# Tool changer for heavy handling robots

## Who needs it and why
Plants that run their own handling robots swap grippers by hand and lose up to an hour each time. They need an automatic, air-driven robot tool changer: one half stays on the robot, the other on each gripper. These plants also do and pay for their own repairs.

## Targets
- Payload 300 kg; static tilting moment 1,200 N m; torsion 1,100 N m.
- The tool must not drop if the air fails.
- Coupled height at most 110 mm between robot and gripper; diameter at most 220 mm; mass of both halves at most 10 kg.
- The tool returns to within 0.05 mm sideways, measured at the rim.
- Docks when the robot arrives 2 mm off centre, 0.5° turned and 1.5 mm short.
- Any tool half locks on any robot half.
- Air-line seals and locating parts can be changed with the robot half in place; everything else in the plant's workshop.

## Must fit
- Robot and gripper: ISO 9409-1-125-6-M10.
- Twelve air lines through the joint: G3/8, fittings to ISO 16030.
- Control air: G1/8, filtered, 6 bar, with rises to 7 bar.
- The plant's signal module on the side of either half: flat seat, 10 mm key, four M6 at 70 × 22 mm. On the robot half it brings two 6.5 mm magnetic switches, to report locked and unlocked.

## Environment
Indoors, with dust and oil mist.

## Volume, cost and maker
- 300 sets a year; cost to make at most €1,200 a set.
- Made by a precision turning and milling shop. Its mill has no fourth axis, and there is €5,000 for tooling.

---

## What the joint must carry
A 300 kg tool weighs 2,943 N, so 1,200 N m puts its centre 0.4 m from the joint. The module needs a flat on each half. I set it 85 mm from the axis, and the tool tips most easily over that edge: 1,200 / 0.085 = 14.1 kN of clamping. Air in twelve seals of 18.4 mm pushes back with 12 × 266 mm² × 0.6 MPa = 1.9 kN, centred 115 mm from that edge, so it costs 1.9 × 115 / 85 = 2.6 kN. With the tool held out level, the lock must therefore pull with at least 16.7 kN, plus the squeeze of the seals. I aim for 18 kN at 6 bar.

## Getting 18 kN inside the bolt circle

| Lock | At these limits | Verdict |
| --- | --- | --- |
| Piston pulling directly | 18 kN at 6 bar needs a 195 mm bore | Doesn't fit inside a 125 mm bolt circle |
| Turning bayonet, 5° ramp at 55 mm radius | 167 N m with friction 0.08, so an 80 mm cylinder lying across the axis | Leaves 30 mm of the height for everything else |
| Piston, cam and balls | 100 mm bore, 20 mm stroke | Chosen |

The robot's bolt holes leave 5.5 mm of wall outside the cylinder's 103 mm feed grooves, so 100 mm is about the largest bore. It gives 7,854 mm² × 0.6 MPa = 4.7 kN to lock and 4.3 kN to unlock, where the 30 mm rod takes area.

The cam has a 13° wedge and the race in the tool a 34° shoulder. With greased friction of 0.08 (4.6°), 4.7 / tan 17.6° / tan 38.6° = 18.6 kN. I count on 18 kN after friction in the ball holes.

Twelve 15 mm balls leave 7.8 mm of steel between their holes at the collar's bore; sixteen would leave about 2 mm.

## Holding on without air
A 13° wedge slides back once the air is gone. A spring strong enough to replace the air would push with 4.7 kN, and the 4.3 kN unlocking force couldn't overcome it. So the cam gets a round crest ahead of the wedge, with a 20° reverse taper behind it. The balls settle behind the crest, and the load on them then pushes the cam toward locked.

The cam's skirt runs greased in the collar. A 4 mm vent through the cam lets the room behind it breathe; otherwise suction would pull the cam back.

## Where the halves touch
The halves bear on their aluminium rims, and the race stays 0.2 mm clear of the collar's flange. The air seals sit mostly opposite the flat, so their 1.9 kN acts 30 mm beyond the axis. The rim gives 18 × 0.085 − 1.9 × 0.115 = 1,310 N m before the seals' squeeze. If the 148 mm flange bore instead, the lever would be 74 mm: 18 × 0.074 − 1.9 × 0.104 = 1,130 N m, already short.

Two 10 mm guide pins at 66.5 mm radius carry torsion: 1,100 / (2 × 0.0665) = 8.3 kN each, or 105 MPa in shear. The second hole in the race is slotted 0.2 mm along the radius so that the pins can't bind.

The collar's nose stands 27 mm high and the pins 18 mm, so the nose centres the tool first. Its chamfer and the race's catch 5.6 mm of offset.

## Fitting into 96 mm
The cover's hub sits inside the hollow back of the cam. When locked, the cam's front enters the tool's 80 mm gripper bore. That leaves 6 mm there at full stroke for the gripper's pilot. The robot half is 55 mm thick and the tool half 41 mm.

## Twelve air lines
The ports stand 21° apart, which leaves about 11 mm between their 25 mm spot faces and keeps the flat free. Each 9 mm air way meets its port behind the 8 mm stud of the fitting. A rubber bushing on the robot half is pushed back 1.5 mm of its 7.5 mm free length, a fifth, when the halves close. Hoses go straight to the rim. A five-port valve on the robot feeds the two G1/8 ports. Ahead of it goes a pressure regulator, set to 6 bar, that comes with each set. There are no cables in the changer itself.

## Materials and processes
At 300 sets, with €5,000 for tooling, the metal pieces we make are cut from bar or tube; only the rubber earns a mould. Steel bodies would add about 5 kg to the robot half alone and break the mass limit. Hardened steel goes only where balls and pins bear.

| Piece | Material | Process and what it asks |
| --- | --- | --- |
| Master body, tool body | Aluminium 7075-T6 | Turned, milled, anodised; main fits in one chucking, ports drilled in a jig for want of a fourth axis |
| Piston, cylinder cover | Aluminium 7075-T6 | Turned, hard anodised |
| Rod bush | Phosphor bronze | Turned; bore and seat in one chucking |
| Ball collar, guide pins | Stainless steel 420 | Turned soft, hardened, ground on the fits |
| Cam, lock race | 16MnCr5 | Turned, case hardened, ground with dressed wheels, nickel plated |
| Air bushings | Rubber NBR | Moulded, parting under the head |
| Bushing sleeves | Brass C360 | Turned, tumbled |

Bought: balls, screws, dowels, O-rings, a ring magnet and the pressure regulator. The magnet sits in the piston, magnetised radially because the module's switches point at the piston and read the field along their own length.

## Assembly and repair
1. Bush, cover, piston, magnet, seals and cam are joined on the bench with one M12 screw, then slide into the body from the front.
2. The collar, with its pins, dowels and greased balls, goes over the cam. Six M8 screws from the front hold it, and it holds the cover in.
3. Bushings and sleeves press into the face.
4. The race goes into the tool body with a dowel and six M10 screws from behind.

The robot's six bolts bear on the body, and the collar has 17.5 mm holes round their heads, so it comes off while they hold the robot half.

## Check against the brief

| Target | Verdict |
| --- | --- |
| 300 kg, 1,200 N m | Missed when the tool hangs off to one side: its weight also pulls the faces apart, which leaves 1,310 − 2.9 × 85 = 1,060 N m. Held out level, to be tested: 1,310 N m by the sum above, but the squeeze of the rubber may take all of the margin, and the far side of the rim unloads earlier. At 2 g the load's centre must stay within 0.2 m of the joint when held out level, and within about 0.1 m of the axis when hanging. To carry a tool hung to one side, the lock must pull with at least (1,200 + 1.9 × 115 + 2.9 × 85) / 85 = 19.6 kN, plus the squeeze of the seals. A race shoulder flatter than 34° would give this without more load on the cam, but the balls must then stand out further, so shoulder, balls and stroke have to be worked out together |
| Torsion 1,100 N m | Met by calculation: 105 MPa in the pins, or 143 MPa in one that also takes the tool's weight; hardened steel bears over 600 MPa in shear. Even without friction under the screws, the hardened dowels behind them would see 310 MPa in the collar and 210 MPa in the race |
| No drop without air | To be tested. The crest holds the balls; I expect the tool to sag about 0.65 mm |
| Height, diameter | Met: 96 mm of 110 and 200 mm of 220 |
| Mass | Met: I budgeted 8 kg, and the pieces add up to about 8.8 kg of the 10 kg allowed |
| Return within 0.05 mm | Not assured after full torsion; otherwise to be tested. Pin play is 0.022 mm at most, which gives up to 0.045 mm at the rim. The pins have the same play in their own seats, where only the tightened stud keeps them from shifting. Full torsion would overcome it, and the rim could then stray by 0.09 mm, so the pins need seats without play, such as tapers, before release |
| Docking errors | 2 mm and 0.5° met: the nose catches 5.6 mm and the pins' tips about 1°. Drawing in from 1.5 mm is to be tested; the race's entry is shaped for 2 mm |
| Any half on any half | Met by tolerances: they move a locked ball by 0.17 mm, and the wedge has 0.46 mm in hand (2 mm × tan 13°). Whether the other 0.29 mm covers spring and wear has still to be worked out |
| Repairs | Met: the bushings, the guide pins and the collar, whose nose centres the tool first, come off from the front. The rest comes apart in the workshop with keys, a pin spanner and a press; the bonded bush and magnet are changed with their cover and piston. With screws from the robot side, or under the robot's bolts, the collar would come off only with the robot half off the robot. So its six M8 screws go in from the front and hold it alone, and the robot's bolts bear on the body. The balls pass the piston's push on to the collar as well as the tool's pull, so each screw carries about (20 + 4.7) / 6 = 4.1 kN even with the stronger lock, light work for M8, which takes 21 kN even in class 8.8. The control air must be shut off and vented before these screws are loosened: it pushes the cover against the collar with up to 8,118 mm² × 0.6 MPa = 4.9 kN |
| Standard faces, ports, module | Faces, threads and seats met as drawn: six M10 on 125 mm, G3/8, G1/8, a 10 mm key, four M6 at 70 × 22 mm and 6.6 mm switch seats. Sensing is to be tested: the "locked" switch must be set to answer only with the balls on the wedge. The switches see the piston, not the tool; the module's contacts must report that a tool is there |
| 6 bar, rises to 7 bar | To be tested: I estimate 4.1 GPa between balls and cam at 6 bar and 4.3 to 4.4 GPa at 7, against 4.2 GPa allowed in ball bearings. So the pressure regulator ahead of the five-port valve keeps the lock's air from rising above 6 bar, which adds a bought part to the cost. Fresh grease still brings 4.4 × ∛(6/7) = 4.2 GPa, so the cam must be tested for dents, and the lock's pull at the slightly lower pressure that the regulator passes from a 6 bar supply |
| Dust and oil mist | To be tested; NBR, anodising, nickel and stainless steel are chosen for it |
| €1,200 a set | Not costed. Bar stock, the port jig, a single mould and few hardened pieces serve it. Quotes must settle the set, with its regulator, and the €5,000 for tooling, which must cover jig, mould and a means of indexing the collar's ball holes |

The model that follows doesn't have the stronger lock or the pin seats without play yet, which holds up its release. The regulator isn't in the model either; it changes neither half, but must be in place before the changer is first used.

design.py (build123d, millimetres) builds the pieces and their assembly, and ends with product, the parts list, where each made piece names the folder of its shop programs. Its other words: bodies: what moves as one, the first standing still; joins: how the copies of a body hold; joints: a tree, each at 0 in the pose drawn; loose: taken away before the rest moves; stops: copies that meet at the end of a range; followers: pushed along until they touch; order: each copy with the way it comes from, and how far; show: about six seconds of the product at work; stands: false if it is held, hung or bolted down; mounted: what a wall, door or bench holds; part_of: the larger machine; yearly: how many are made in a year; spec: the ratings, loads, sizes and flows of such a product; drives: what moves each axis; tools: tool points with their payload; tolerances: datums, sizes and fits that matter, by piece.

FILE: design.py
"""Automatic tool changer: a pneumatic twelve-ball lock with twelve air pass-throughs.

Every piece has its z along the changer's axis, from the robot toward the tool, and its x toward the module flat.
"""
import math

from build123d import *


def tan(degrees):
    return math.tan(math.radians(degrees))


def cos(degrees):
    return math.cos(math.radians(degrees))


def sin(degrees):
    return math.sin(math.radians(degrees))


def along(point, length, slope):
    """The (radius, z) that lies so far on, at a slope from the plane of the faces."""
    return point[0] + length * cos(slope), point[1] + length * sin(slope)


def spaced(first, count):
    return [first + k * 360 / count for k in range(count)]


# Threads: major diameter, pitch, tap drill
M6, M8, M10, M12 = (6, 1, 5), (8, 1.25, 6.8), (10, 1.5, 8.5), (12, 1.75, 10.2)
G1_8, G3_8 = (9.73, 0.907, 8.8), (16.66, 1.337, 15.25)  # ISO 228
DRILL_POINT, JIG_POINT = 140, 118  # carbide drills, and the twist drill of the port jig
EDGE = 0.5  # broken edges and the mouths of holes
THREAD_MOUTH = 0.2
TAP_LEAD = 2.5  # pitches that a tap runs on past the full thread
ROOT = 0.5  # radius of inside corners in hardened pieces
LEAD = 1  # lead-in of pilots and seats

# Outline of both halves
OUTER_D = 200
FLAT_X = 85  # from the axis to the module flat
KEY_W, KEY_DEPTH = 10, 3  # the groove that locates a module
MODULE_PITCH = (70, 22)  # four M6 in the flat, across and along the axis
MODULE_THREAD = 9
PRY_ANGLES = (90, 217.5, 322.5)
PRY_W, PRY_DEPTH, PRY_R = 3, 3, 96
GAP = 139

# Robot and gripper faces: ISO 9409-1-125-6-M10
ISO_R, ISO_ANGLES = 62.5, spaced(0, 6)
ISO_PILOT_D, ISO_PIN_D, ISO_PIN_DEPTH = 80, 10, 12
ISO_PIN_ANGLES = spaced(90, 2)
M10_CLEAR = 11

# Air pass-throughs: ISO 228 G3/8, for pneumatic fittings to ISO 16030 (studs of 8 mm, sealed on the spot face)
PORT_COUNT, PORT_FIRST, PORT_PITCH = 12, 84, 21
PORT_ANGLES = [PORT_FIRST + k * PORT_PITCH for k in range(PORT_COUNT)]
SPOT_R = 98  # from the axis to the spot faces
PORT_SPOT_D, PORT_SPOT_ROUND, PORT_THREAD, PORT_STUD = 25, 1, 12, 8
AIR_R, AIR_D, AIR_DEPTH = 87, 10, 5
WAY_D = 9  # the bore of a fitting
WAY_R = SPOT_R - PORT_STUD - WAY_D / 2  # each air way meets its port behind the stud

# Master body. The halves bear on their aluminium rims, which hold a tilting moment at the longest lever.
MASTER_T, PILOT_H = 55, 5
MASTER_PORT_Z = -30
FLANGE_D, FLANGE_T, STANDOFF = 148, 16, 1
POCKET_DEPTH = FLANGE_T - STANDOFF
TIE_R, TIE_ANGLES = 67, spaced(15, 6)  # the screws that hold the race
COLLAR_TIE_R, COLLAR_TIE_ANGLES = 64.5, spaced(18, 6)  # the screws that hold the collar; their heads pass the balls
TIE_CLEAR, TIE_BORE_D, TIE_BORE_DEPTH, TIE_L, TIE_THREAD = 9, 14.5, 9, 20, 14  # M8 from the front
DOWEL_ANGLES, DOWEL_D, DOWEL_L, DOWEL_DEPTH = spaced(155, 2), 6, 24, 10
DOWEL_DRAW_D, DOWEL_DRAW_DEPTH = 3.3, 6  # core of the M4 thread
DOWEL_OVER, DOWEL_PLAY = 0.01, 0.05  # dowels are m6: tight in one piece, free in the other
DOWEL_SEAT_D = 5.99  # ground under size, so that the thinnest dowel still grips

# Cylinder: 100 mm bore, 4.7 kN at 6 bar. It opens to the front, where the collar holds its cover in
BORE_D, STROKE = 100, 20
LOCKED = 18  # stroke at which the tool is tight
COVER_D, COVER_SEAT, COVER_PLAY, COVER_HUB_D = 106, 6, 0.1, 50
COVER_Z, COVER_T = -POCKET_DEPTH - COVER_SEAT, COVER_SEAT - COVER_PLAY
PISTON_T, PISTON_HUB_D, PISTON_HUB, PISTON_PLAY = 8, 44, 0.5, 0.5  # bush and collar guide it clear of the bore
PISTON_L = PISTON_T + 2 * PISTON_HUB
PISTON_Z = COVER_Z - STROKE - PISTON_L  # drawn back against the cylinder's floor
GALLERY_D, GALLERY_W = 103, 2  # the feeds end in grooves, clear of the seals
FEED_ANGLE, FEED_D, FEED_SPOT_D, FEED_THREAD = 45, 4, 15, 7  # lock and unlock: ISO 228 G1/8
LOCK_PORT_Z, LOCK_Z, UNLOCK_Z = -46.5, PISTON_Z + 1.5, COVER_Z - 1.5
ROD_D, ROD_PLAY, ROD_THREAD = 30, 0.1, 20.5  # the coat and the pressing of the bush take 0.06 of this play
SPANNER_R, SPANNER_ANGLES, SPANNER_D, SPANNER_DEPTH = 30, spaced(0, 2), 5, 4  # for the pin spanner that holds the piston
BUSH_D, BUSH_L, BUSH_FLANGE_D, BUSH_FLANGE_T, BUSH_GRIP, BUSH_PLAY = 40, 13, 46, 2, 0.06, 0.2

# Lock sensing: a magnet in the piston, and seats in the flat for the two 6.5 mm cylinder switches
# of the electric module, one for "unlocked" and one for "locked". The switches point at the piston
# and answer to the field along their own length, so the magnet has its poles on rim and bore
MAGNET_D, MAGNET_BORE_D, MAGNET_T, MAGNET_PLAY = 90, 80, 3, 0.2
SWITCH_D, SWITCH_DEPTH, SWITCH_Y = 6.6, 32, -13
SWITCH_Z = [PISTON_Z + PISTON_HUB + MAGNET_T / 2 + stroke for stroke in (0, LOCKED)]

# O-rings (bore, cord) and their grooves
PISTON_RING, PISTON_GROOVE_W, PISTON_GROOVE_Z = (95, 3), 3.8, 4
COVER_RING, COVER_GROOVE_W = (103, 2), 2.7
ROD_RING, ROD_GROOVE_W, ROD_GROOVE_D = (30, 2.5), 3.4, 34

# Ball collar
COUPLING_D, COLLAR_PLAY, FLANGE_PLAY = 106, 0.2, 0.05
COLLAR_R = (COUPLING_D - COLLAR_PLAY) / 2
COLLAR_BORE_D, COLLAR_H, COLLAR_NOSE, COLLAR_ROOT = 88, 27, 3.5, 0.8
NOSE_ANGLE = 30
BOLT_BORE_D = 17.5  # the robot's bolts bear on the body, and the collar slides off over their heads
BALL_D, BALL_Z, BALL_ANGLES = 15, 15, spaced(25, 12)
BALL_HOLE_D, BALL_MOUTH_D, BALL_LIP_R = 15.1, 14.8, 52.2  # the narrow mouth keeps each ball in
BALL_SHIFT = (BALL_HOLE_D - BALL_D) / 2  # under load a ball lies against the front of its hole
BALL_OUT_R = 50.2  # radius of the balls' centres with the tool tight

# Guide pins: one diameter runs from deep in the flange to the end of the land, and a stud holds it in
PIN_R, PIN_ANGLES = 66.5, spaced(102, 2)
PIN_D, PIN_PLAY, PIN_H, PIN_LAND, PIN_TIP_D, PIN_TIP_ROUND = 10, 0.01, 18, 7, 7.5, 1
PIN_KEY, PIN_KEY_DEPTH, PIN_PILOT_D, PIN_PILOT_DEPTH = 4, 4, 4.1, 5.5
PIN_SEAT, PIN_STUD_L, PIN_RELIEF_D, PIN_RELIEF_W = 8, 7.5, 4.6, 1.5  # M6
PIN_SLOT = 0.2  # the race's second hole is longer by this along the radius, so that the pins can't bind

# Cam: a throw, a round crest, a reverse taper and a locking wedge. If the air fails, the balls settle 0.47 mm
# below the crest, and the load on them keeps the cam from going back. The wedge has 0.5 mm of rise
# between the crest and a tight tool, and 0.46 mm more for tolerance, spring and wear.
CAM_Z, CAM_H, CAM_PLAY = -14, 29, 0.1
CAM_R = (COLLAR_BORE_D - CAM_PLAY) / 2  # the skirt runs in the collar, which takes all side load
THROW_ANGLE, CATCH_ANGLE, WEDGE_ANGLE = 35, 20, 13
CREST_D, CREST_Z, CREST_ROUND, NOTCH_ROUND = 84.4, 19.7, 5, 2
DISH_D, DISH_DEPTH, DISH_ROUND, CAM_ROUND = 66, 7.5, 5, 1.5
CAM_BORE_D, CAM_BORE_DEPTH, CAM_BORE_EDGE, M12_CLEAR, CAM_SCREW_L = 31, 4, 0.8, 13.5, 25
CAM_HOLLOW_D, CAM_HOLLOW, CAM_SOCKET = 74, 9, 12
VENT_R, VENT_ANGLE, VENT_D = 22, 240, 4  # the room behind the greased skirt breathes through the cam, so that no suction draws it back
CAM_SEAT = CAM_H - DISH_DEPTH - CAM_BORE_DEPTH
ROD_END = CAM_Z + CAM_SOCKET - PISTON_Z
BALL_ON_CAM = STANDOFF + BALL_Z - CAM_Z
CREST = along((CREST_D / 2 - CREST_ROUND, CREST_Z), CREST_ROUND / cos((THROW_ANGLE + CATCH_ANGLE) / 2), (THROW_ANGLE - CATCH_ANGLE) / 2)
WEDGE = along((BALL_OUT_R, BALL_ON_CAM + BALL_SHIFT - LOCKED), -BALL_D / 2, WEDGE_ANGLE)  # where a ball bears when locked
CATCH_H = (CREST[0] - WEDGE[0] + (CREST[1] - WEDGE[1]) * tan(WEDGE_ANGLE)) / (tan(CATCH_ANGLE) + tan(WEDGE_ANGLE))
CAM_TRACK = [  # (radius, z, round), from the nose to the skirt
    (CREST[0] - (CAM_H - CREST[1]) * tan(THROW_ANGLE), CAM_H, CAM_ROUND),
    (*CREST, CREST_ROUND),
    (CREST[0] - CATCH_H * tan(CATCH_ANGLE), CREST[1] - CATCH_H, NOTCH_ROUND),
    (CAM_R, WEDGE[1] - (CAM_R - WEDGE[0]) / tan(WEDGE_ANGLE))]

# Radius of the balls' centres: on the throw, and in the mouths of their holes
BALL_IN_R = CREST[0] - (BALL_ON_CAM - CREST[1]) * tan(THROW_ANGLE) + BALL_D / 2 / cos(THROW_ANGLE)
BALL_STOP_R = BALL_LIP_R - math.sqrt(BALL_D**2 - BALL_MOUTH_D**2) / 2

# Air bushings and their sleeves. The tool plate pushes each head 1.5 mm back, which squeezes the free rubber by a fifth.
SEAT_D, SEAT_DEPTH, BUSHING_GRIP = 17, 10, 0.4
ROOM_D, ROOM_DEPTH = 21, 5  # the head sinks into this room, and the stem bulges in it
BUSHING_D, BUSHING_RIM, BUSHING_ROUND = 20, 1.6, 0.5
BUSHING_STEP_D, BUSHING_SHOULDER = 18.4, 2.5
CONE_D, CONE_H, CONE_ANGLE, BUSHING_BORE_D = 16.5, 3, 30, 11.5
SLEEVE_D, SLEEVE_L, SLEEVE_GRIP = 12, 9.5, 0.4

# Tool plate
TOOL_T, TOOL_PORT_Z = 41, 21
MOUTH_DEPTH = 1  # recess round each cone, for the head of its bushing
RACE_D, RACE_T, RACE_PLAY, RACE_GAP = 149, 21, 0.05, 0.2  # the race stays just clear of the collar's flange
RACE_Z = STANDOFF + RACE_GAP
RACE_POCKET = RACE_Z + RACE_T
NOSE_ROOM_D, NOSE_ROOM_DEPTH, NOSE_ROOM_EDGE = 108, 31, 2  # the chamfer clears the balls
RACE_LEAD, RACE_RELIEF_D = 3.5, 117
RACE_SCREW_L, RACE_BORE_D, RACE_BORE_DEPTH = 25, 17.5, 11
RACE_DOWEL_ANGLE, RACE_DOWEL_D, RACE_DOWEL_L, RACE_DOWEL_Z = 165, 10, 30, 6
RACE_DOWEL_SEAT_D = 9.98  # reamed under size, as aluminium asks
STAND_ANGLE, STAND_R, STAND_D, STAND_DEPTH = 50, 94, 7, 12  # takes the locating peg of a tool stand

# The race's shoulder: a rounded entry, on which the balls draw the tool in from 2 mm, and a hollow seat that hugs them
RACE_ANGLE, RACE_SEAT_ROUND, RACE_SEAT_SLOPES = 34, 15, (31.5, 50)
RACE_ENTRY_SLOPE, RACE_ENTRY_ROUND, RACE_FLAT = 45, 4, 0.05
RACE_CONTACT = along((BALL_OUT_R, BALL_Z + BALL_SHIFT - RACE_GAP), BALL_D / 2, RACE_ANGLE - 90)
SEAT_START = along(along(RACE_CONTACT, -RACE_SEAT_ROUND, RACE_ANGLE - 90), RACE_SEAT_ROUND, RACE_SEAT_SLOPES[0] - 90)
SEAT_CORNER = along(SEAT_START, RACE_SEAT_ROUND * tan((RACE_SEAT_SLOPES[1] - RACE_SEAT_SLOPES[0]) / 2), RACE_SEAT_SLOPES[0])
ENTRY_CORNER = along(SEAT_START, -RACE_FLAT - RACE_ENTRY_ROUND * tan((RACE_ENTRY_SLOPE - RACE_SEAT_SLOPES[0]) / 2), RACE_SEAT_SLOPES[0])
RACE_TRACK = [  # (radius, z, round), from the relief to the bore
    (RACE_RELIEF_D / 2, SEAT_CORNER[1] + (RACE_RELIEF_D / 2 - SEAT_CORNER[0]) * tan(RACE_SEAT_SLOPES[1])),
    (*SEAT_CORNER, RACE_SEAT_ROUND),
    (*ENTRY_CORNER, RACE_ENTRY_ROUND),
    (COUPLING_D / 2, ENTRY_CORNER[1] - (ENTRY_CORNER[0] - COUPLING_D / 2) * tan(RACE_ENTRY_SLOPE))]


# ---- Sketches and holes that the pieces share

def half_section(*points):
    """Half of a turned section through (radius, z) corners; a third number rounds that corner."""
    with BuildSketch() as section:
        with BuildLine():
            Polyline(*[p[:2] for p in points], close=True)
        make_face()
        for r, z, radius in (p for p in points if len(p) == 3):
            fillet(section.vertices().sort_by_distance((r, z))[0], radius)
    return Plane.XZ * section.sketch


def point_length(d, point=DRILL_POINT):
    return d / 2 / tan(point / 2)


def tapped_depth(thread, length):
    """How deep the tap goes for this length of full thread."""
    return round(length + TAP_LEAD * thread[1], 1)


def drilled_depth(thread, length):
    """A blind thread is drilled a little deeper than it is tapped."""
    return math.ceil(2 * (tapped_depth(thread, length) + 1.5 * thread[1])) / 2


def pilot_drill(d):
    """The drill before a reamer."""
    return round(d - 0.2, 1)


def hole(*steps, mouth=0, point=180, root=0):
    """The room of a stepped hole that goes down from z = 0; steps: (diameter, depth)."""
    first = steps[0][0] / 2
    points, top = [(0, 0), (first + mouth, 0)], mouth
    for d, depth in steps:
        points += [(d / 2, -top), (d / 2, -depth)]
        top = depth
    points.append((0, -top - round(point_length(steps[-1][0], point), 3)))
    if root:
        points[3] += (root,)
    with BuildPart() as room:
        revolve(half_section(*dict.fromkeys(points)), Axis.Z)
    return room.part


def tapped(thread, length, mouth=THREAD_MOUTH, point=DRILL_POINT):
    return hole((thread[0], tapped_depth(thread, length)), (thread[2], drilled_depth(thread, length)), mouth=mouth, point=point)


def reamed(d, depth):
    """A blind reamed hole, drilled a little deeper."""
    return hole((d, depth), (pilot_drill(d), depth + 1), mouth=EDGE, point=DRILL_POINT)


def port(spot_d, thread, length, point, root=0):
    """A spot-faced pipe thread that goes down from its spot face."""
    depth = OUTER_D / 2 - SPOT_R + 1
    with BuildPart() as room:
        add(tapped(thread, length, EDGE, point))
        with Locations((0, 0, depth)):
            add(hole((spot_d, depth), root=root))
    return room.part


def on_circle(radius, angles, z, up=True):
    """Places on a bolt circle, on a face that looks up or down."""
    return [Rot(0, 0, a) * Pos(radius, 0, z) * Rot(0 if up else 180, 0, 0) for a in angles]


def on_rim(radius, angles, z):
    """Places on a rim, looking outward."""
    return [Rot(0, 0, a) * Pos(radius, 0, z) * Rot(0, 90, 0) for a in angles]


def cut(room, places):
    with Locations(*places):
        add(room, mode=Mode.SUBTRACT)


def cut_module_flat(middle):
    """The flat with its key groove and four threads, centred on z = middle."""
    with Locations(*on_rim(FLAT_X, [0], middle)):
        Box(OUTER_D, OUTER_D, OUTER_D, align=(Align.CENTER, Align.CENTER, Align.MIN), mode=Mode.SUBTRACT)
        Box(OUTER_D, KEY_W, 2 * KEY_DEPTH, mode=Mode.SUBTRACT)
    cut(tapped(M6, MODULE_THREAD), [on_rim(FLAT_X, [0], middle)[0] * p for p in GridLocations(*MODULE_PITCH[::-1], 2, 2)])


def cut_pry_slots():
    """Slots in the rim of the mating face, which take a screwdriver if the halves stick."""
    with BuildSketch() as slots:
        with Locations(*on_circle(OUTER_D / 2, PRY_ANGLES, 0)):
            SlotCenterToCenter(OUTER_D - 2 * PRY_R, PRY_W)
    extrude(slots.sketch, PRY_DEPTH, both=True, mode=Mode.SUBTRACT)


AIR_PORT = port(PORT_SPOT_D, G3_8, PORT_THREAD, JIG_POINT, PORT_SPOT_ROUND)
FEED_PORT = port(FEED_SPOT_D, G1_8, FEED_THREAD, 180)


# ---- Master

def make_master_body():
    r, bore, gallery, seat, pilot = OUTER_D / 2, BORE_D / 2, GALLERY_D / 2, COVER_D / 2, ISO_PILOT_D / 2
    back, flare = -MASTER_T - PILOT_H, LEAD * tan(NOSE_ANGLE)
    with BuildPart() as body:
        revolve(half_section(
            (FLANGE_D / 2 + EDGE, 0), (r - EDGE, 0), (r, -EDGE), (r, EDGE - MASTER_T), (r - EDGE, -MASTER_T),
            (pilot, -MASTER_T), (pilot, back + LEAD), (pilot - LEAD, back), (0, back),  # pilot of ISO 9409-1-125
            (0, PISTON_Z), (gallery, PISTON_Z), (gallery, PISTON_Z + GALLERY_W), (bore, PISTON_Z + GALLERY_W),
            (bore, COVER_Z - GALLERY_W - LEAD), (bore + flare, COVER_Z - GALLERY_W),  # lead-in for the piston seal
            (gallery, COVER_Z - GALLERY_W), (gallery, COVER_Z),
            (seat, COVER_Z), (seat, -POCKET_DEPTH - LEAD), (seat + flare, -POCKET_DEPTH),  # seat of the cover
            (FLANGE_D / 2, -POCKET_DEPTH), (FLANGE_D / 2, -EDGE)), Axis.Z)
        cut_module_flat(-MASTER_T / 2)
        cut_pry_slots()
        cut(hole((SWITCH_D, SWITCH_DEPTH), mouth=EDGE, point=DRILL_POINT), [Pos(0, SWITCH_Y) * on_rim(FLAT_X, [0], z)[0] for z in SWITCH_Z])
        # Pass-throughs
        cut(hole((ROOM_D, ROOM_DEPTH), (AIR_D, SEAT_DEPTH + AIR_DEPTH)), on_circle(AIR_R, PORT_ANGLES, 0))
        cut(hole((SEAT_D, SEAT_DEPTH - ROOM_DEPTH), mouth=EDGE), on_circle(AIR_R, PORT_ANGLES, -ROOM_DEPTH))
        cut(hole((WAY_D, -MASTER_PORT_Z), point=DRILL_POINT), on_circle(WAY_R, PORT_ANGLES, 0))
        cut(AIR_PORT, on_rim(SPOT_R, PORT_ANGLES, MASTER_PORT_Z))
        # Lock and unlock feeds
        for port_z, feed_z in ((LOCK_PORT_Z, LOCK_Z), (UNLOCK_Z, UNLOCK_Z)):
            cut(FEED_PORT, on_rim(SPOT_R, [FEED_ANGLE], port_z))
            cut(hole((FEED_D, SPOT_R - gallery), point=DRILL_POINT), on_rim(SPOT_R, [FEED_ANGLE], feed_z))
        # Robot bolts and dowels
        cut(hole((M10_CLEAR, MASTER_T), mouth=EDGE), on_circle(ISO_R, ISO_ANGLES, -MASTER_T, up=False))
        cut(reamed(ISO_PIN_D, ISO_PIN_DEPTH), on_circle(ISO_R, ISO_PIN_ANGLES, -MASTER_T, up=False))
        # Fastening of the collar
        cut(tapped(M8, TIE_THREAD), on_circle(COLLAR_TIE_R, COLLAR_TIE_ANGLES, -POCKET_DEPTH))
        cut(reamed(DOWEL_D + DOWEL_PLAY, DOWEL_DEPTH), on_circle(ISO_R, DOWEL_ANGLES, -POCKET_DEPTH))
    return body.part


def make_ball_collar():
    flange, bore = (FLANGE_D - FLANGE_PLAY) / 2, COLLAR_BORE_D / 2
    with BuildPart() as collar:
        revolve(half_section(
            (bore, LEAD - FLANGE_T), (bore + LEAD * tan(NOSE_ANGLE), -FLANGE_T),
            (flange - LEAD, -FLANGE_T), (flange, LEAD - FLANGE_T), (flange, -EDGE), (flange - EDGE, 0),
            (COLLAR_R, 0, COLLAR_ROOT), (COLLAR_R, COLLAR_H - COLLAR_NOSE), (COLLAR_R - COLLAR_NOSE * tan(NOSE_ANGLE), COLLAR_H),
            (bore + EDGE, COLLAR_H), (bore, COLLAR_H - EDGE)), Axis.Z)
        cut(hole((BALL_MOUTH_D, COLLAR_R - BALL_LIP_R), (BALL_HOLE_D, COLLAR_R - bore + 1)), on_rim(COLLAR_R, BALL_ANGLES, BALL_Z))
        cut(hole((BOLT_BORE_D, FLANGE_T)), on_circle(ISO_R, ISO_ANGLES, 0))
        cut(hole((PIN_D, PIN_SEAT), (M6[0], FLANGE_T), mouth=EDGE, root=ROOT), on_circle(PIN_R, PIN_ANGLES, 0))
        cut(hole((DOWEL_SEAT_D, FLANGE_T), mouth=EDGE), on_circle(ISO_R, DOWEL_ANGLES, 0))
        cut(hole((TIE_BORE_D, TIE_BORE_DEPTH), (TIE_CLEAR, FLANGE_T), root=ROOT), on_circle(COLLAR_TIE_R, COLLAR_TIE_ANGLES, 0))
    return collar.part


def make_cam():
    floor, socket, hollow, bore = CAM_H - DISH_DEPTH, ROD_D / 2, CAM_HOLLOW_D / 2, CAM_BORE_D / 2
    with BuildPart() as cam:
        revolve(half_section(
            *CAM_TRACK, (CAM_R, EDGE), (CAM_R - EDGE, 0),
            (hollow, 0), (hollow, CAM_HOLLOW, CAM_ROUND), (socket + EDGE, CAM_HOLLOW), (socket, CAM_HOLLOW + EDGE), (socket, CAM_SOCKET, ROOT),
            (M12_CLEAR / 2, CAM_SOCKET), (M12_CLEAR / 2, CAM_SEAT), (bore, CAM_SEAT, ROOT), (bore, floor - CAM_BORE_EDGE), (bore + CAM_BORE_EDGE, floor),
            (DISH_D / 2, floor, DISH_ROUND), (DISH_D / 2, CAM_H, CAM_ROUND)), Axis.Z)
        cut(hole((VENT_D, floor - CAM_HOLLOW), mouth=EDGE), on_circle(VENT_R, [VENT_ANGLE], floor))
    return cam.part


def make_piston():
    r, rod, hub, groove = (BORE_D - PISTON_PLAY) / 2, (ROD_D - ROD_PLAY) / 2, PISTON_HUB_D / 2, PISTON_RING[0] / 2
    back, front = PISTON_HUB, PISTON_HUB + PISTON_T
    near, far = PISTON_GROOVE_Z - PISTON_GROOVE_W / 2, PISTON_GROOVE_Z + PISTON_GROOVE_W / 2
    inner, outer = (MAGNET_BORE_D - MAGNET_PLAY) / 2, (MAGNET_D + MAGNET_PLAY) / 2
    with BuildPart() as piston:
        revolve(half_section(
            (0, 0), (hub, 0), (hub, back), (inner, back), (inner, back + MAGNET_T), (outer, back + MAGNET_T), (outer, back),
            (r - EDGE, back), (r, back + EDGE), (r, near), (groove, near), (groove, far), (r, far),
            (r, front - EDGE), (r - EDGE, front), (hub, front), (hub, PISTON_L),
            (rod, PISTON_L), (rod, ROD_END - LEAD), (rod - LEAD * tan(NOSE_ANGLE), ROD_END), (0, ROD_END)), Axis.Z)
        cut(tapped(M12, ROD_THREAD), [Pos(0, 0, ROD_END)])
        cut(hole((SPANNER_D, SPANNER_DEPTH), point=DRILL_POINT), on_circle(SPANNER_R, SPANNER_ANGLES, back, up=False))
    return piston.part


def make_rod_bush():
    r, bore, flange = (BUSH_D + BUSH_GRIP) / 2, ROD_D / 2, (BUSH_FLANGE_D - BUSH_PLAY) / 2
    near, far = (BUSH_L - ROD_GROOVE_W) / 2, (BUSH_L + ROD_GROOVE_W) / 2
    with BuildPart() as bush:
        revolve(half_section(
            (bore + EDGE, 0), (flange, 0), (flange, BUSH_FLANGE_T), (r, BUSH_FLANGE_T),
            (r, BUSH_L - LEAD), (r - LEAD * tan(NOSE_ANGLE), BUSH_L), (bore + EDGE, BUSH_L), (bore, BUSH_L - EDGE),
            (bore, far), (ROD_GROOVE_D / 2, far), (ROD_GROOVE_D / 2, near), (bore, near), (bore, EDGE)), Axis.Z)
    return bush.part


def make_cylinder_cover():  # its hub holds the rod bush over the whole length
    r, hub, seat, flange = (COVER_D - COVER_PLAY) / 2, COVER_HUB_D / 2, BUSH_D / 2, BUSH_FLANGE_D / 2
    near, far = (COVER_T - COVER_GROOVE_W) / 2, (COVER_T + COVER_GROOVE_W) / 2
    with BuildPart() as cover:
        revolve(half_section(
            (flange, 0), (r - EDGE, 0), (r, EDGE), (r, near), (COVER_RING[0] / 2, near), (COVER_RING[0] / 2, far), (r, far),
            (r, COVER_T), (hub, COVER_T, LEAD), (hub, BUSH_L - EDGE), (hub - EDGE, BUSH_L),
            (seat, BUSH_L), (seat, BUSH_FLANGE_T + EDGE), (seat + EDGE, BUSH_FLANGE_T), (flange, BUSH_FLANGE_T)), Axis.Z)
    return cover.part


def make_guide_pin():
    r, stud, relief = (PIN_D - PIN_PLAY) / 2, M6[0] / 2, PIN_RELIEF_D / 2
    end, neck = -PIN_SEAT - PIN_STUD_L, -PIN_SEAT - PIN_RELIEF_W
    with BuildPart() as pin:
        revolve(half_section(
            (0, end), (relief, end), (stud, end + stud - relief), (stud, neck), (relief, neck), (relief, -PIN_SEAT),
            (r - ROOT, -PIN_SEAT), (r, ROOT - PIN_SEAT), (r, PIN_LAND), (PIN_TIP_D / 2, PIN_H, PIN_TIP_ROUND), (0, PIN_H)), Axis.Z)
        cut(hole((PIN_PILOT_D, PIN_PILOT_DEPTH), point=DRILL_POINT), [Pos(0, 0, PIN_H)])
        with BuildSketch(Plane.XY.offset(PIN_H)):  # a worn pin unscrews from the front
            RegularPolygon(PIN_KEY / 2, 6, major_radius=False)
        extrude(amount=-PIN_KEY_DEPTH, mode=Mode.SUBTRACT)
    return pin.part


def make_air_bushing():
    r, step, stem = BUSHING_D / 2, BUSHING_STEP_D / 2, (SEAT_D + BUSHING_GRIP) / 2
    rim, shoulder = SEAT_DEPTH + BUSHING_RIM, SEAT_DEPTH + BUSHING_SHOULDER
    with BuildPart() as bushing:
        revolve(half_section(
            (SLEEVE_D / 2, 0), (stem - EDGE, 0), (stem, LEAD), (stem, SEAT_DEPTH), (r, SEAT_DEPTH),
            (r, rim, BUSHING_ROUND), (step, rim), (step, shoulder, BUSHING_ROUND), (CONE_D / 2, shoulder),
            (CONE_D / 2 - CONE_H * tan(CONE_ANGLE), shoulder + CONE_H), (BUSHING_BORE_D / 2, shoulder + CONE_H),
            (BUSHING_BORE_D / 2, SLEEVE_L), (SLEEVE_D / 2, SLEEVE_L)), Axis.Z)
    return bushing.part


def make_bushing_sleeve():
    with BuildPart() as sleeve:
        with BuildSketch():
            Circle((SLEEVE_D + SLEEVE_GRIP) / 2)
            Circle(AIR_D / 2, mode=Mode.SUBTRACT)
        extrude(amount=SLEEVE_L)
        chamfer(sleeve.edges().filter_by(GeomType.CIRCLE).group_by(SortBy.RADIUS)[-1], EDGE)
    return sleeve.part


# ---- Tool plate

def make_tool_body():
    r, pilot, room = OUTER_D / 2, ISO_PILOT_D / 2, NOSE_ROOM_D / 2
    with BuildPart() as mouth:  # takes the nose of a bushing
        revolve(half_section(
            (0, 0), (ROOM_D / 2, 0), (ROOM_D / 2, -MOUTH_DEPTH), (CONE_D / 2, -MOUTH_DEPTH), (0, -MOUTH_DEPTH - CONE_D / 2 / tan(CONE_ANGLE))), Axis.Z)
    with BuildPart() as body:
        revolve(half_section(
            (RACE_D / 2 + EDGE, 0), (r - EDGE, 0), (r, EDGE), (r, TOOL_T - EDGE), (r - EDGE, TOOL_T),
            (pilot + EDGE, TOOL_T), (pilot, TOOL_T - EDGE), (pilot, NOSE_ROOM_DEPTH + LEAD), (pilot + LEAD, NOSE_ROOM_DEPTH),
            (room, NOSE_ROOM_DEPTH), (room, RACE_POCKET + NOSE_ROOM_EDGE), (room + NOSE_ROOM_EDGE, RACE_POCKET),
            (RACE_D / 2, RACE_POCKET), (RACE_D / 2, EDGE)), Axis.Z)
        cut_module_flat(TOOL_T / 2)
        cut_pry_slots()
        # Pass-throughs
        cut(hole((WAY_D, TOOL_PORT_Z), point=DRILL_POINT), on_circle(WAY_R, PORT_ANGLES, 0, up=False))
        cut(mouth.part, on_circle(AIR_R, PORT_ANGLES, 0, up=False))
        cut(AIR_PORT, on_rim(SPOT_R, PORT_ANGLES, TOOL_PORT_Z))
        # Gripper face
        cut(hole((M10[0], TOOL_T), mouth=THREAD_MOUTH), on_circle(ISO_R, ISO_ANGLES, TOOL_T))
        cut(reamed(ISO_PIN_D, ISO_PIN_DEPTH), on_circle(ISO_R, ISO_PIN_ANGLES, TOOL_T))
        cut(hole((STAND_D, STAND_DEPTH), point=DRILL_POINT), on_circle(STAND_R, [STAND_ANGLE], TOOL_T))
        # Fastening of the race
        cut(hole((RACE_BORE_D, RACE_BORE_DEPTH), (M10_CLEAR, TOOL_T)), on_circle(TIE_R, TIE_ANGLES, TOOL_T))
        cut(hole((RACE_DOWEL_SEAT_D, TOOL_T), mouth=EDGE), on_circle(TIE_R, [RACE_DOWEL_ANGLE], TOOL_T))
    return body.part


def make_lock_race():
    r, bore, relief = (RACE_D - RACE_PLAY) / 2, COUPLING_D / 2, RACE_RELIEF_D / 2
    with BuildPart() as race:
        revolve(half_section(
            (bore + RACE_LEAD, 0), (r - EDGE, 0), (r, EDGE), (r, RACE_T - LEAD), (r - LEAD, RACE_T),
            (relief, RACE_T), *RACE_TRACK, (bore, RACE_LEAD)), Axis.Z)
        # A hole and a slot for the guide pins
        cut(hole((PIN_D, RACE_T), mouth=EDGE), on_circle(PIN_R, PIN_ANGLES, 0, up=False))
        with BuildSketch():
            with Locations(*on_circle(PIN_R, PIN_ANGLES[1:], 0)):
                SlotCenterToCenter(PIN_SLOT, PIN_D)
        extrude(amount=RACE_T, mode=Mode.SUBTRACT)
        cut(hole((M10[0], RACE_T), mouth=THREAD_MOUTH), on_circle(TIE_R, TIE_ANGLES, RACE_T))
        cut(hole((RACE_DOWEL_D + DOWEL_PLAY, RACE_T), mouth=EDGE), on_circle(TIE_R, [RACE_DOWEL_ANGLE], RACE_T))
    return race.part


# ---- Standard parts

def cap_screw(d, length, head_d, key):
    """ISO 4762"""
    with BuildPart() as screw:
        Cylinder(head_d / 2, d, align=(Align.CENTER, Align.CENTER, Align.MIN))
        chamfer(screw.edges().sort_by(Axis.Z)[-1], d / 10)
        Cylinder(d / 2, length, align=(Align.CENTER, Align.CENTER, Align.MAX))
        chamfer(screw.edges().sort_by(Axis.Z)[0], 0.6)
        with BuildSketch(Plane.XY.offset(d)):
            RegularPolygon(key / 2, 6, major_radius=False)
        extrude(amount=-0.55 * d, mode=Mode.SUBTRACT)
    return screw.part


def make_cam_screw():
    return cap_screw(M12[0], CAM_SCREW_L, 18, 10)


def make_race_screw():
    return cap_screw(M10[0], RACE_SCREW_L, 16, 8)


def make_collar_screw():
    return cap_screw(M8[0], TIE_L, 13, 6)


def dowel(d, length):
    with BuildPart() as pin:
        revolve(half_section((0, 0), (d / 2 - d / 5 * tan(15), 0), (d / 2, d / 5), (d / 2, length, 0.08 * d), (0, length)), Axis.Z)
    return pin.part


def make_race_dowel():  # ISO 8734
    return dowel(RACE_DOWEL_D + DOWEL_OVER, RACE_DOWEL_L)


def make_collar_dowel():  # ISO 8735, with a thread to draw it by
    with BuildPart() as pin:
        add(dowel(DOWEL_D + DOWEL_OVER, DOWEL_L))
        cut(hole((DOWEL_DRAW_D, DOWEL_DRAW_DEPTH), point=DRILL_POINT), [Pos(0, 0, DOWEL_L)])
    return pin.part


def make_lock_ball():
    with BuildPart() as ball:
        Sphere(BALL_D / 2)
    return ball.part


def make_piston_magnet():
    with BuildPart() as magnet:
        with BuildSketch():
            Circle(MAGNET_D / 2)
            Circle(MAGNET_BORE_D / 2, mode=Mode.SUBTRACT)
        extrude(amount=MAGNET_T)
    return magnet.part


def o_ring(bore, cord):
    with BuildPart() as ring:
        Torus((bore + cord) / 2, cord / 2)
    return ring.part


def make_piston_seal():
    return o_ring(*PISTON_RING)


def make_rod_seal():
    return o_ring(*ROD_RING)


def make_cover_seal():
    return o_ring(*COVER_RING)

MASTER = Location(Plane((0, 0, FLAT_X), x_dir=(0, 0, -1), z_dir=(1, 0, 0)))
COLLAR = MASTER * Pos(0, 0, STANDOFF)
TOOL = MASTER * Pos(0, 0, GAP)
BALL_RADII = [BALL_STOP_R if cos(a) > 0 else BALL_IN_R for a in BALL_ANGLES]
BALL_PLACES = [COLLAR * on_rim(r, [a], BALL_Z)[0] for r, a in zip(BALL_RADII, BALL_ANGLES)]

if __name__ == "__main__":
    ball, guide_pin, bushing, sleeve = make_lock_ball(), make_guide_pin(), make_air_bushing(), make_bushing_sleeve()
    collar_screw, race_screw, collar_dowel = make_collar_screw(), make_race_screw(), make_collar_dowel()
    assembly = Compound(children=[
        MASTER * make_master_body(),  # Master body-1
        MASTER * Pos(0, 0, COVER_Z) * make_rod_bush(),  # Rod bush-1
        MASTER * Pos(0, 0, COVER_Z + BUSH_L / 2) * make_rod_seal(),  # Rod seal-1
        MASTER * Pos(0, 0, PISTON_Z) * make_piston(),  # Piston-1
        MASTER * Pos(0, 0, PISTON_Z + PISTON_GROOVE_Z) * make_piston_seal(),  # Piston seal-1
        MASTER * Pos(0, 0, PISTON_Z + PISTON_HUB) * make_piston_magnet(),  # Piston magnet-1
        MASTER * Pos(0, 0, COVER_Z) * make_cylinder_cover(),  # Cylinder cover-1
        MASTER * Pos(0, 0, COVER_Z + COVER_T / 2) * make_cover_seal(),  # Cover seal-1
        COLLAR * make_ball_collar(),  # Ball collar-1
        *[COLLAR * p * collar_screw for p in on_circle(COLLAR_TIE_R, COLLAR_TIE_ANGLES, -TIE_BORE_DEPTH)],  # Collar screw
        *[COLLAR * p * collar_dowel for p in on_circle(ISO_R, DOWEL_ANGLES, -EDGE - DOWEL_L)],  # Collar dowel
        *[COLLAR * p * guide_pin for p in on_circle(PIN_R, PIN_ANGLES, 0)],  # Guide pin
        *[p * ball for p in BALL_PLACES],  # Lock ball
        MASTER * Pos(0, 0, CAM_Z) * make_cam(),  # Cam-1
        MASTER * Pos(0, 0, CAM_Z + CAM_SEAT) * make_cam_screw(),  # Cam screw-1
        *[MASTER * p * bushing for p in on_circle(AIR_R, PORT_ANGLES, -SEAT_DEPTH)],  # Air bushing
        *[MASTER * p * sleeve for p in on_circle(AIR_R, PORT_ANGLES, -SEAT_DEPTH)],  # Bushing sleeve
        TOOL * make_tool_body(),  # Tool body-1
        TOOL * Pos(0, 0, RACE_Z) * make_lock_race(),  # Lock race-1
        TOOL * on_circle(TIE_R, [RACE_DOWEL_ANGLE], RACE_DOWEL_Z)[0] * make_race_dowel(),  # Race dowel-1
        *[TOOL * p * race_screw for p in on_circle(TIE_R, TIE_ANGLES, TOOL_T - RACE_BORE_DEPTH)],  # Race screw
    ])


def copies(name, count):
    return [f"{name}-{k + 1}" for k in range(count)]


def spot(place):
    return [round(v, 3) for v in place.position]


def way(place):
    return [round(v, 5) for v in place.z_axis.direction]


def put(names, source, travel):
    return {"put": names, "from": source, "travel": travel}


def in_port(angle, z):
    return on_rim(SPOT_R - 2, [angle], z)[0]


def air(bore, inlet, outlet):
    return {"of": "air", "bar": AIR_BAR, "bore": bore, "in": spot(inlet), "out": spot(outlet)}


def fit(radius, z, size, **more):
    """A turned or ground diameter."""
    return {"at": [0, radius, z], "size": size, **more}


def level(radius, z, band):
    """A face, and how far it may be off its place."""
    return {"at": [0, radius, z], "place": band}


def holes(places, d, size, position):
    return [{"at": spot(p), "d": d, "size": size, "position": position} for p in places]


def drawing(datums, *features):
    """datums: (radius, z) of the seating face and the register."""
    return {"general": "ISO 2768-mK", "datums": [[0, r, z] for r, z in datums], "features": list(features)}


def screwed(male, start, end):
    return {"male": male, "d": M6[0], "pitch": M6[1], "from": spot(start), "to": spot(end)}


FRONT, BACK = [1, 0, 0], [-1, 0, 0]
BALLS = copies("Lock ball", len(BALL_ANGLES))
BUSHINGS, SLEEVES = copies("Air bushing", PORT_COUNT), copies("Bushing sleeve", PORT_COUNT)
PINS, DOWELS = copies("Guide pin", len(PIN_ANGLES)), copies("Collar dowel", len(DOWEL_ANGLES))
RACE_SCREWS = copies("Race screw", len(TIE_ANGLES))
TOOL_PLATE = ["Tool body-1", "Lock race-1", "Race dowel-1", *RACE_SCREWS]
DOCKED, CARRIED_OFF = -GAP, 150
AIR_BAR, MOST_BAR, PAYLOAD = 6, 7, 300
# With MoS2 grease (friction 0.08) the lock clamps with 18 kN at 6 bar; the balls then press on the cam with 4.1 GPa and on the race with 3.4
LOCK_FORCE, MOST_LOCK_FORCE = 18000, 23000  # the most: at 7 bar, with fresh grease
MOST_MOMENT = 1200000
MOST_TORQUE = 1100000
PIN_PLACES = [COLLAR * p for p in on_circle(PIN_R, PIN_ANGLES, PIN_LAND / 2)]
WEIGHT = round(9.81 * PAYLOAD)
PISTON_FORCE = round(AIR_BAR / 10 * math.pi * BORE_D**2 / 4)
ANODISED, STRAW, NICKEL = "#6a666e anodised aluminium", "#d6c7b0 steel", "#d6c7b0 nickel steel"

product = {
    "name": "Automatic robot tool changer",
    "yearly": 300,
    "pieces": {
        "Master body": {"folder": "master_body", "material": "aluminium 7075-T6", "finish": ANODISED},
        "Tool body": {"folder": "tool_body", "material": "aluminium 7075-T6", "finish": ANODISED},
        "Cylinder cover": {"folder": "cylinder_cover", "material": "aluminium 7075-T6", "finish": ANODISED},
        "Piston": {"folder": "piston", "material": "aluminium 7075-T6", "finish": ANODISED},
        "Rod bush": {"folder": "rod_bush", "material": "phosphor bronze", "finish": "bronze"},
        "Ball collar": {"folder": "ball_collar", "material": "stainless steel 420", "finish": STRAW,
                        "threads": [screwed(False, p, p * Pos(0, 0, PIN_SEAT - FLANGE_T)) for p in on_circle(PIN_R, PIN_ANGLES, -PIN_SEAT)]},
        "Cam": {"folder": "cam", "material": "case-hardening steel 16MnCr5", "finish": NICKEL},
        "Guide pin": {"folder": "guide_pin", "material": "stainless steel 420", "finish": STRAW,
                      "threads": [screwed(True, Pos(0, 0, -PIN_SEAT - PIN_RELIEF_W), Pos(0, 0, -PIN_SEAT - PIN_STUD_L))]},
        "Lock race": {"folder": "lock_race", "material": "case-hardening steel 16MnCr5", "finish": "nickel steel"},
        "Air bushing": {"folder": "air_bushing", "material": "rubber NBR", "finish": "black rubber"},  # 60 Shore A
        "Bushing sleeve": {"folder": "bushing_sleeve", "material": "brass C360", "finish": "brass"},
        "Lock ball": {"bought": f"BALL {BALL_D}", "finish": "chrome"},
        "Cam screw": {"bought": f"ISO4762 M12x{CAM_SCREW_L}", "finish": "blackened steel"},
        "Race screw": {"bought": f"ISO4762 M10x{RACE_SCREW_L}", "finish": "blackened steel"},
        "Collar screw": {"bought": f"ISO4762 M8x{TIE_L}", "finish": "blackened steel"},
        "Piston magnet": {"bought": f"bonded ring magnet for cylinder pistons {MAGNET_D} x {MAGNET_BORE_D} x {MAGNET_T}, magnetised radially", "material": "bonded neodymium", "finish": "black", "grams": 23},
        "Collar dowel": {"bought": "hardened pull dowel pin 6 m6 x 24, steel, ISO 8735", "material": "hardened steel, 60 HRC", "finish": "ground steel", "grams": 4.8},
        "Race dowel": {"bought": "hardened dowel pin 10 m6 x 30, steel, ISO 8734", "material": "hardened steel, 60 HRC", "finish": "ground steel", "grams": 18.5},
        "Piston seal": {"bought": "ORING {}x{}".format(*PISTON_RING), "material": "rubber NBR"},
        "Rod seal": {"bought": "ORING {}x{}".format(*ROD_RING), "material": "rubber NBR"},
        "Cover seal": {"bought": "ORING {}x{}".format(*COVER_RING), "material": "rubber NBR"},
    },
    "bodies": {
        "master": ["Master body-1"],
        "piston": ["Piston-1", "Piston seal-1", "Piston magnet-1", "Cam-1", "Cam screw-1"],
        **{f"ball {k + 1}": [name] for k, name in enumerate(BALLS)},
        "tool": TOOL_PLATE,
    },
    "joins": [
        ["Rod bush-1", "Cylinder cover-1", "press"],  # wet with retaining compound, which seals the seat
        ["Piston magnet-1", "Piston-1", "glue"],
        ["Race dowel-1", "Tool body-1", "press"],
        *[[pin, "Ball collar-1", "press"] for pin in DOWELS],
        *[[bushing, "Master body-1", "press"] for bushing in BUSHINGS],
        *[[sleeve, bushing, "press"] for sleeve, bushing in zip(SLEEVES, BUSHINGS)],
    ],
    "joints": [
        {"name": "lock", "type": "slide", "on": "master", "moves": "piston", "at": spot(MASTER * Pos(0, 0, COVER_Z)), "axis": FRONT, "range": [0, STROKE]},
        *[{"name": f"ball {k + 1}", "type": "slide", "on": "master", "moves": f"ball {k + 1}", "at": spot(p), "axis": way(p), "range": [round(BALL_IN_R - r, 2), round(BALL_STOP_R - r, 2)]}
          for k, (p, r) in enumerate(zip(BALL_PLACES, BALL_RADII))],
        # No slideway: the halves come right apart, and the robot brings the master to the tool in its stand
        {"name": "dock", "type": "slide", "on": "master", "moves": "tool", "at": spot(COLLAR), "axis": FRONT, "range": [DOCKED, CARRIED_OFF], "loose": True},
    ],
    "stops": [
        {"joint": "lock", "at": 0, "between": ["Piston-1", "Master body-1"]},
        {"joint": "lock", "at": STROKE, "between": ["Piston-1", "Rod bush-1"]},
        {"joint": "dock", "at": DOCKED, "between": ["Tool body-1", "Master body-1"]},
    ],
    "followers": [{"joint": f"ball {k + 1}", "between": [name, "Cam-1"], "toward": -1} if r == BALL_IN_R else
                  {"joint": f"ball {k + 1}", "between": [name, "Lock race-1", "Ball collar-1"], "toward": 1} for k, (name, r) in enumerate(zip(BALLS, BALL_RADII))],
    "drives": [{"joint": "lock", "by": ["Master body-1", "Piston-1"], "rated": PISTON_FORCE, "peak": round(PISTON_FORCE * MOST_BAR / AIR_BAR), "speed": 60}],
    "tools": [{"on": "Tool body-1", "at": spot(TOOL * Pos(0, 0, TOOL_T)), "payload_kg": PAYLOAD}],
    # Screws and guide pins go in with thread lock; seals, bore, balls, cam and race are greased
    "order": [
        {"put": ["Master body-1"]},
        {"group": "bush", "steps": [{"put": ["Rod bush-1"]}, put(["Rod seal-1"], FRONT, 15)]},
        {"group": "cover", "steps": [{"put": ["Cylinder cover-1"]}, put(["@bush"], BACK, 20), put(["Cover seal-1"], BACK, 10)]},
        {"group": "piston", "steps": [
            {"put": ["Piston-1"]},
            put(["Piston magnet-1"], BACK, 10),
            put(["Piston seal-1"], BACK, 12),
            put(["@cover"], FRONT, 25),
            put(["Cam-1"], FRONT, 20),
            put(["Cam screw-1"], FRONT, 45)]},  # while a pin spanner holds the piston from behind
        put(["@piston"], FRONT, 60),
        {"group": "collar", "steps": [
            {"put": ["Ball collar-1"]},
            put(PINS, FRONT, 20),
            put(DOWELS, FRONT, 30),
            *[put([name], [-v for v in way(p)], 20) for name, p in zip(BALLS, BALL_PLACES)]]},  # nose up, each in a bed of grease
        put(["@collar"], FRONT, 45),
        put(copies("Collar screw", len(COLLAR_TIE_ANGLES)), FRONT, 60),
        *[step for k, (bushing, sleeve) in enumerate(zip(BUSHINGS, SLEEVES)) for step in (
            {"group": f"bushing {k + 1}", "steps": [{"put": [bushing]}, put([sleeve], BACK, 12)]},
            put([f"@bushing {k + 1}"], FRONT, 15))],
        {"group": "tool", "steps": [
            {"put": ["Tool body-1"]},
            put(["Race dowel-1"], FRONT, 45),
            put(["Lock race-1"], BACK, 30),
            put(RACE_SCREWS, FRONT, 40)]},
        put(["@tool"], FRONT, 20),
    ],
    "show": [
        {"move": {"lock": STROKE}, "seconds": 0.8},  # a trial stroke without a tool
        {"move": {"lock": 0}, "seconds": 0.7},
        {"move": {"dock": DOCKED}, "seconds": 1.5},  # pick the tool up
        {"move": {"lock": LOCKED}, "seconds": 1.1},
        {"move": {"lock": 0}, "seconds": 0.7},  # and put it down
        {"move": {"dock": 0}, "seconds": 1.3},
    ],
    # Pocket depths, ball holes, cam track and race seat together move a locked ball by 0.17 mm at most, so every tool plate locks on every master
    "tolerances": {
        "Master body": drawing(
            [(TIE_R, -POCKET_DEPTH), (FLANGE_D / 2, -POCKET_DEPTH / 2)],
            level(OUTER_D / 2 - 2, 0, 0.02), level(COVER_D / 2 - EDGE, COVER_Z, 0.04),
            fit(FLANGE_D / 2, -POCKET_DEPTH / 2, "H7"),
            fit(COVER_D / 2, COVER_Z + COVER_T / 2, "H8", position=0.03),
            fit(BORE_D / 2, COVER_Z - STROKE / 2, "H8", position=0.03, ra=0.8),
            fit(ISO_PILOT_D / 2, -MASTER_T - PILOT_H / 2, "h7", position=0.05),
            *holes(on_circle(ISO_R, ISO_PIN_ANGLES, ISO_PIN_DEPTH / 2 - MASTER_T), ISO_PIN_D, "H7", 0.05),
            *holes(on_circle(ISO_R, DOWEL_ANGLES, -POCKET_DEPTH - DOWEL_DEPTH / 2), DOWEL_D + DOWEL_PLAY, "H7", 0.04)),
        "Ball collar": drawing(
            [(ISO_R, -FLANGE_T), ((FLANGE_D - FLANGE_PLAY) / 2, -FLANGE_T / 4)],
            level(ISO_R, 0, 0.02),
            fit((FLANGE_D - FLANGE_PLAY) / 2, -FLANGE_T / 2, "h6"),
            fit(COLLAR_R, BALL_Z / 3, "h6", position=0.02),
            fit(COLLAR_BORE_D / 2, 0, "H6", position=0.02),
            *holes(on_circle(PIN_R, PIN_ANGLES, -PIN_SEAT / 2), PIN_D, "H5", 0.02),
            *holes(on_circle(ISO_R, DOWEL_ANGLES, -FLANGE_T / 2), DOWEL_SEAT_D, "H5", 0.02),
            *holes(on_rim(BALL_OUT_R, BALL_ANGLES, BALL_Z), BALL_HOLE_D, "H9", 0.04)),
        "Cam": drawing(  # one dressed wheel grinds skirt and track together, so the skirt's band and finish hold for crest and wedge too
            [(ROD_D / 2 - LEAD, CAM_SOCKET), (CAM_R, 2 * LEAD)],
            fit(CAM_R, 2 * LEAD, "h6", ra=0.4),
            fit(ROD_D / 2, (CAM_HOLLOW + CAM_SOCKET) / 2, "H7", position=0.02)),
        "Guide pin": drawing([(PIN_D / 2 - LEAD, -PIN_SEAT), ((PIN_D - PIN_PLAY) / 2, 0)], fit((PIN_D - PIN_PLAY) / 2, 0, "h5")),
        "Piston": drawing(
            [(ROD_D / 2 - 2 * LEAD, ROD_END), ((ROD_D - ROD_PLAY) / 2, ROD_END / 2)],
            fit((ROD_D - ROD_PLAY) / 2, ROD_END / 2, "h7", ra=0.8),
            fit((BORE_D - PISTON_PLAY) / 2, PISTON_T - LEAD, "h9", position=0.03),
            fit(PISTON_RING[0] / 2, PISTON_GROOVE_Z, "h9")),
        "Cylinder cover": drawing(
            [(COVER_D / 2 - 2 * LEAD, 0), ((COVER_D - COVER_PLAY) / 2, LEAD)],
            level(COVER_D / 2 - 2 * LEAD, COVER_T, 0.04),
            fit((COVER_D - COVER_PLAY) / 2, LEAD, "h8"),
            fit(COVER_RING[0] / 2, COVER_T / 2, "h9"),
            fit(BUSH_D / 2, BUSH_L / 2, "H7", position=0.03)),
        "Rod bush": drawing(
            [((BUSH_D + BUSH_FLANGE_D) / 4, BUSH_FLANGE_T), ((BUSH_D + BUSH_GRIP) / 2, BUSH_L / 2)],
            fit((BUSH_D + BUSH_GRIP) / 2, BUSH_L / 2, "js7"),
            fit(ROD_D / 2, BUSH_FLANGE_T, "H7", position=0.03),
            fit(ROD_GROOVE_D / 2, BUSH_L / 2, "H9")),
        "Tool body": drawing(
            [(TIE_R, RACE_POCKET), (RACE_D / 2, RACE_POCKET / 2)],
            level(OUTER_D / 2 - 6 * LEAD, 0, 0.02),
            fit(RACE_D / 2, RACE_POCKET / 2, "H7"),
            fit(ISO_PILOT_D / 2, TOOL_T - PILOT_H, "H7", position=0.03),
            *holes(on_circle(ISO_R, ISO_PIN_ANGLES, TOOL_T - ISO_PIN_DEPTH / 2), ISO_PIN_D, "H7", 0.05),
            *holes(on_circle(TIE_R, [RACE_DOWEL_ANGLE], TOOL_T - ISO_PIN_DEPTH), RACE_DOWEL_SEAT_D, "H7", 0.04)),
        "Lock race": drawing(  # one dressed wheel grinds bore and ball seat; gauged over balls, the seat lies within 0.01 of its place from the back
            [(ISO_R, RACE_T), ((RACE_D - RACE_PLAY) / 2, RACE_T / 2)],
            level(ISO_R, 0, 0.02),
            fit((RACE_D - RACE_PLAY) / 2, RACE_T / 2, "h6"),
            fit(COUPLING_D / 2, RACE_LEAD + LEAD, "H6", position=0.02, ra=0.4),
            *holes(on_circle(PIN_R, PIN_ANGLES, RACE_T / 2), PIN_D, "H5", 0.02),
            *holes(on_circle(TIE_R, [RACE_DOWEL_ANGLE], RACE_T / 2), RACE_DOWEL_D + DOWEL_PLAY, "H7", 0.02)),
    },
    "part_of": "industrial robot",
    "stands": False,
    "mounted": ["Master body-1"],  # the user's six M10 bolts bear on the body, inside the collar's holes, and go into the robot's flange
    "spec": {
        "grams": 8000,
        "mates": [["Master body-1", f"PCD {2 * ISO_R:g}"], ["Tool body-1", f"PCD {2 * ISO_R:g}"], ["Master body-1", "G3/8"], ["Tool body-1", "G3/8"], ["Master body-1", "G1/8"]],
        "loads": [
            {"in": "Master body-1", "bar": MOST_BAR},
            {"on": "Ball collar-1", "newtons": MOST_LOCK_FORCE, "way": FRONT},
            {"on": "Ball collar-1", "newtons": WEIGHT, "way": [0, 0, -1], "at": spot(MASTER * Pos(0, 0, MOST_MOMENT / WEIGHT))},
            {"on": "Lock race-1", "newtons": MOST_LOCK_FORCE, "way": BACK},
            *[{"on": pin, "newtons": round(MOST_TORQUE / 2 / PIN_R), "way": way(p * Rot(90, 0, 0)), "at": spot(p)} for pin, p in zip(PINS, PIN_PLACES)],
        ],
        "work": [{"drive": "lock", "by": "fluid", "out": "ball 6", "travel": round(BALL_OUT_R - BALL_IN_R, 1), "newtons": round(LOCK_FORCE * tan(RACE_ANGLE) / len(BALLS)), "rated": PISTON_FORCE}],
        "flows": [
            air(8, MASTER * in_port(PORT_FIRST, MASTER_PORT_Z), MASTER * on_circle(AIR_R, [PORT_FIRST], BUSHING_SHOULDER)[0]),
            air(8, TOOL * on_circle(AIR_R, [PORT_FIRST], MOUTH_DEPTH + LEAD)[0], TOOL * in_port(PORT_FIRST, TOOL_PORT_Z)),
            air(2, MASTER * in_port(FEED_ANGLE, UNLOCK_Z), MASTER * Pos(SPANNER_R, 0, COVER_Z - STROKE / 2)),
            {**air(2, MASTER * in_port(FEED_ANGLE, LOCK_PORT_Z), MASTER * Pos(SPANNER_R, 0, PISTON_Z + LOCKED / 2)), "open": {"lock": LOCKED}},
        ],
    },
}
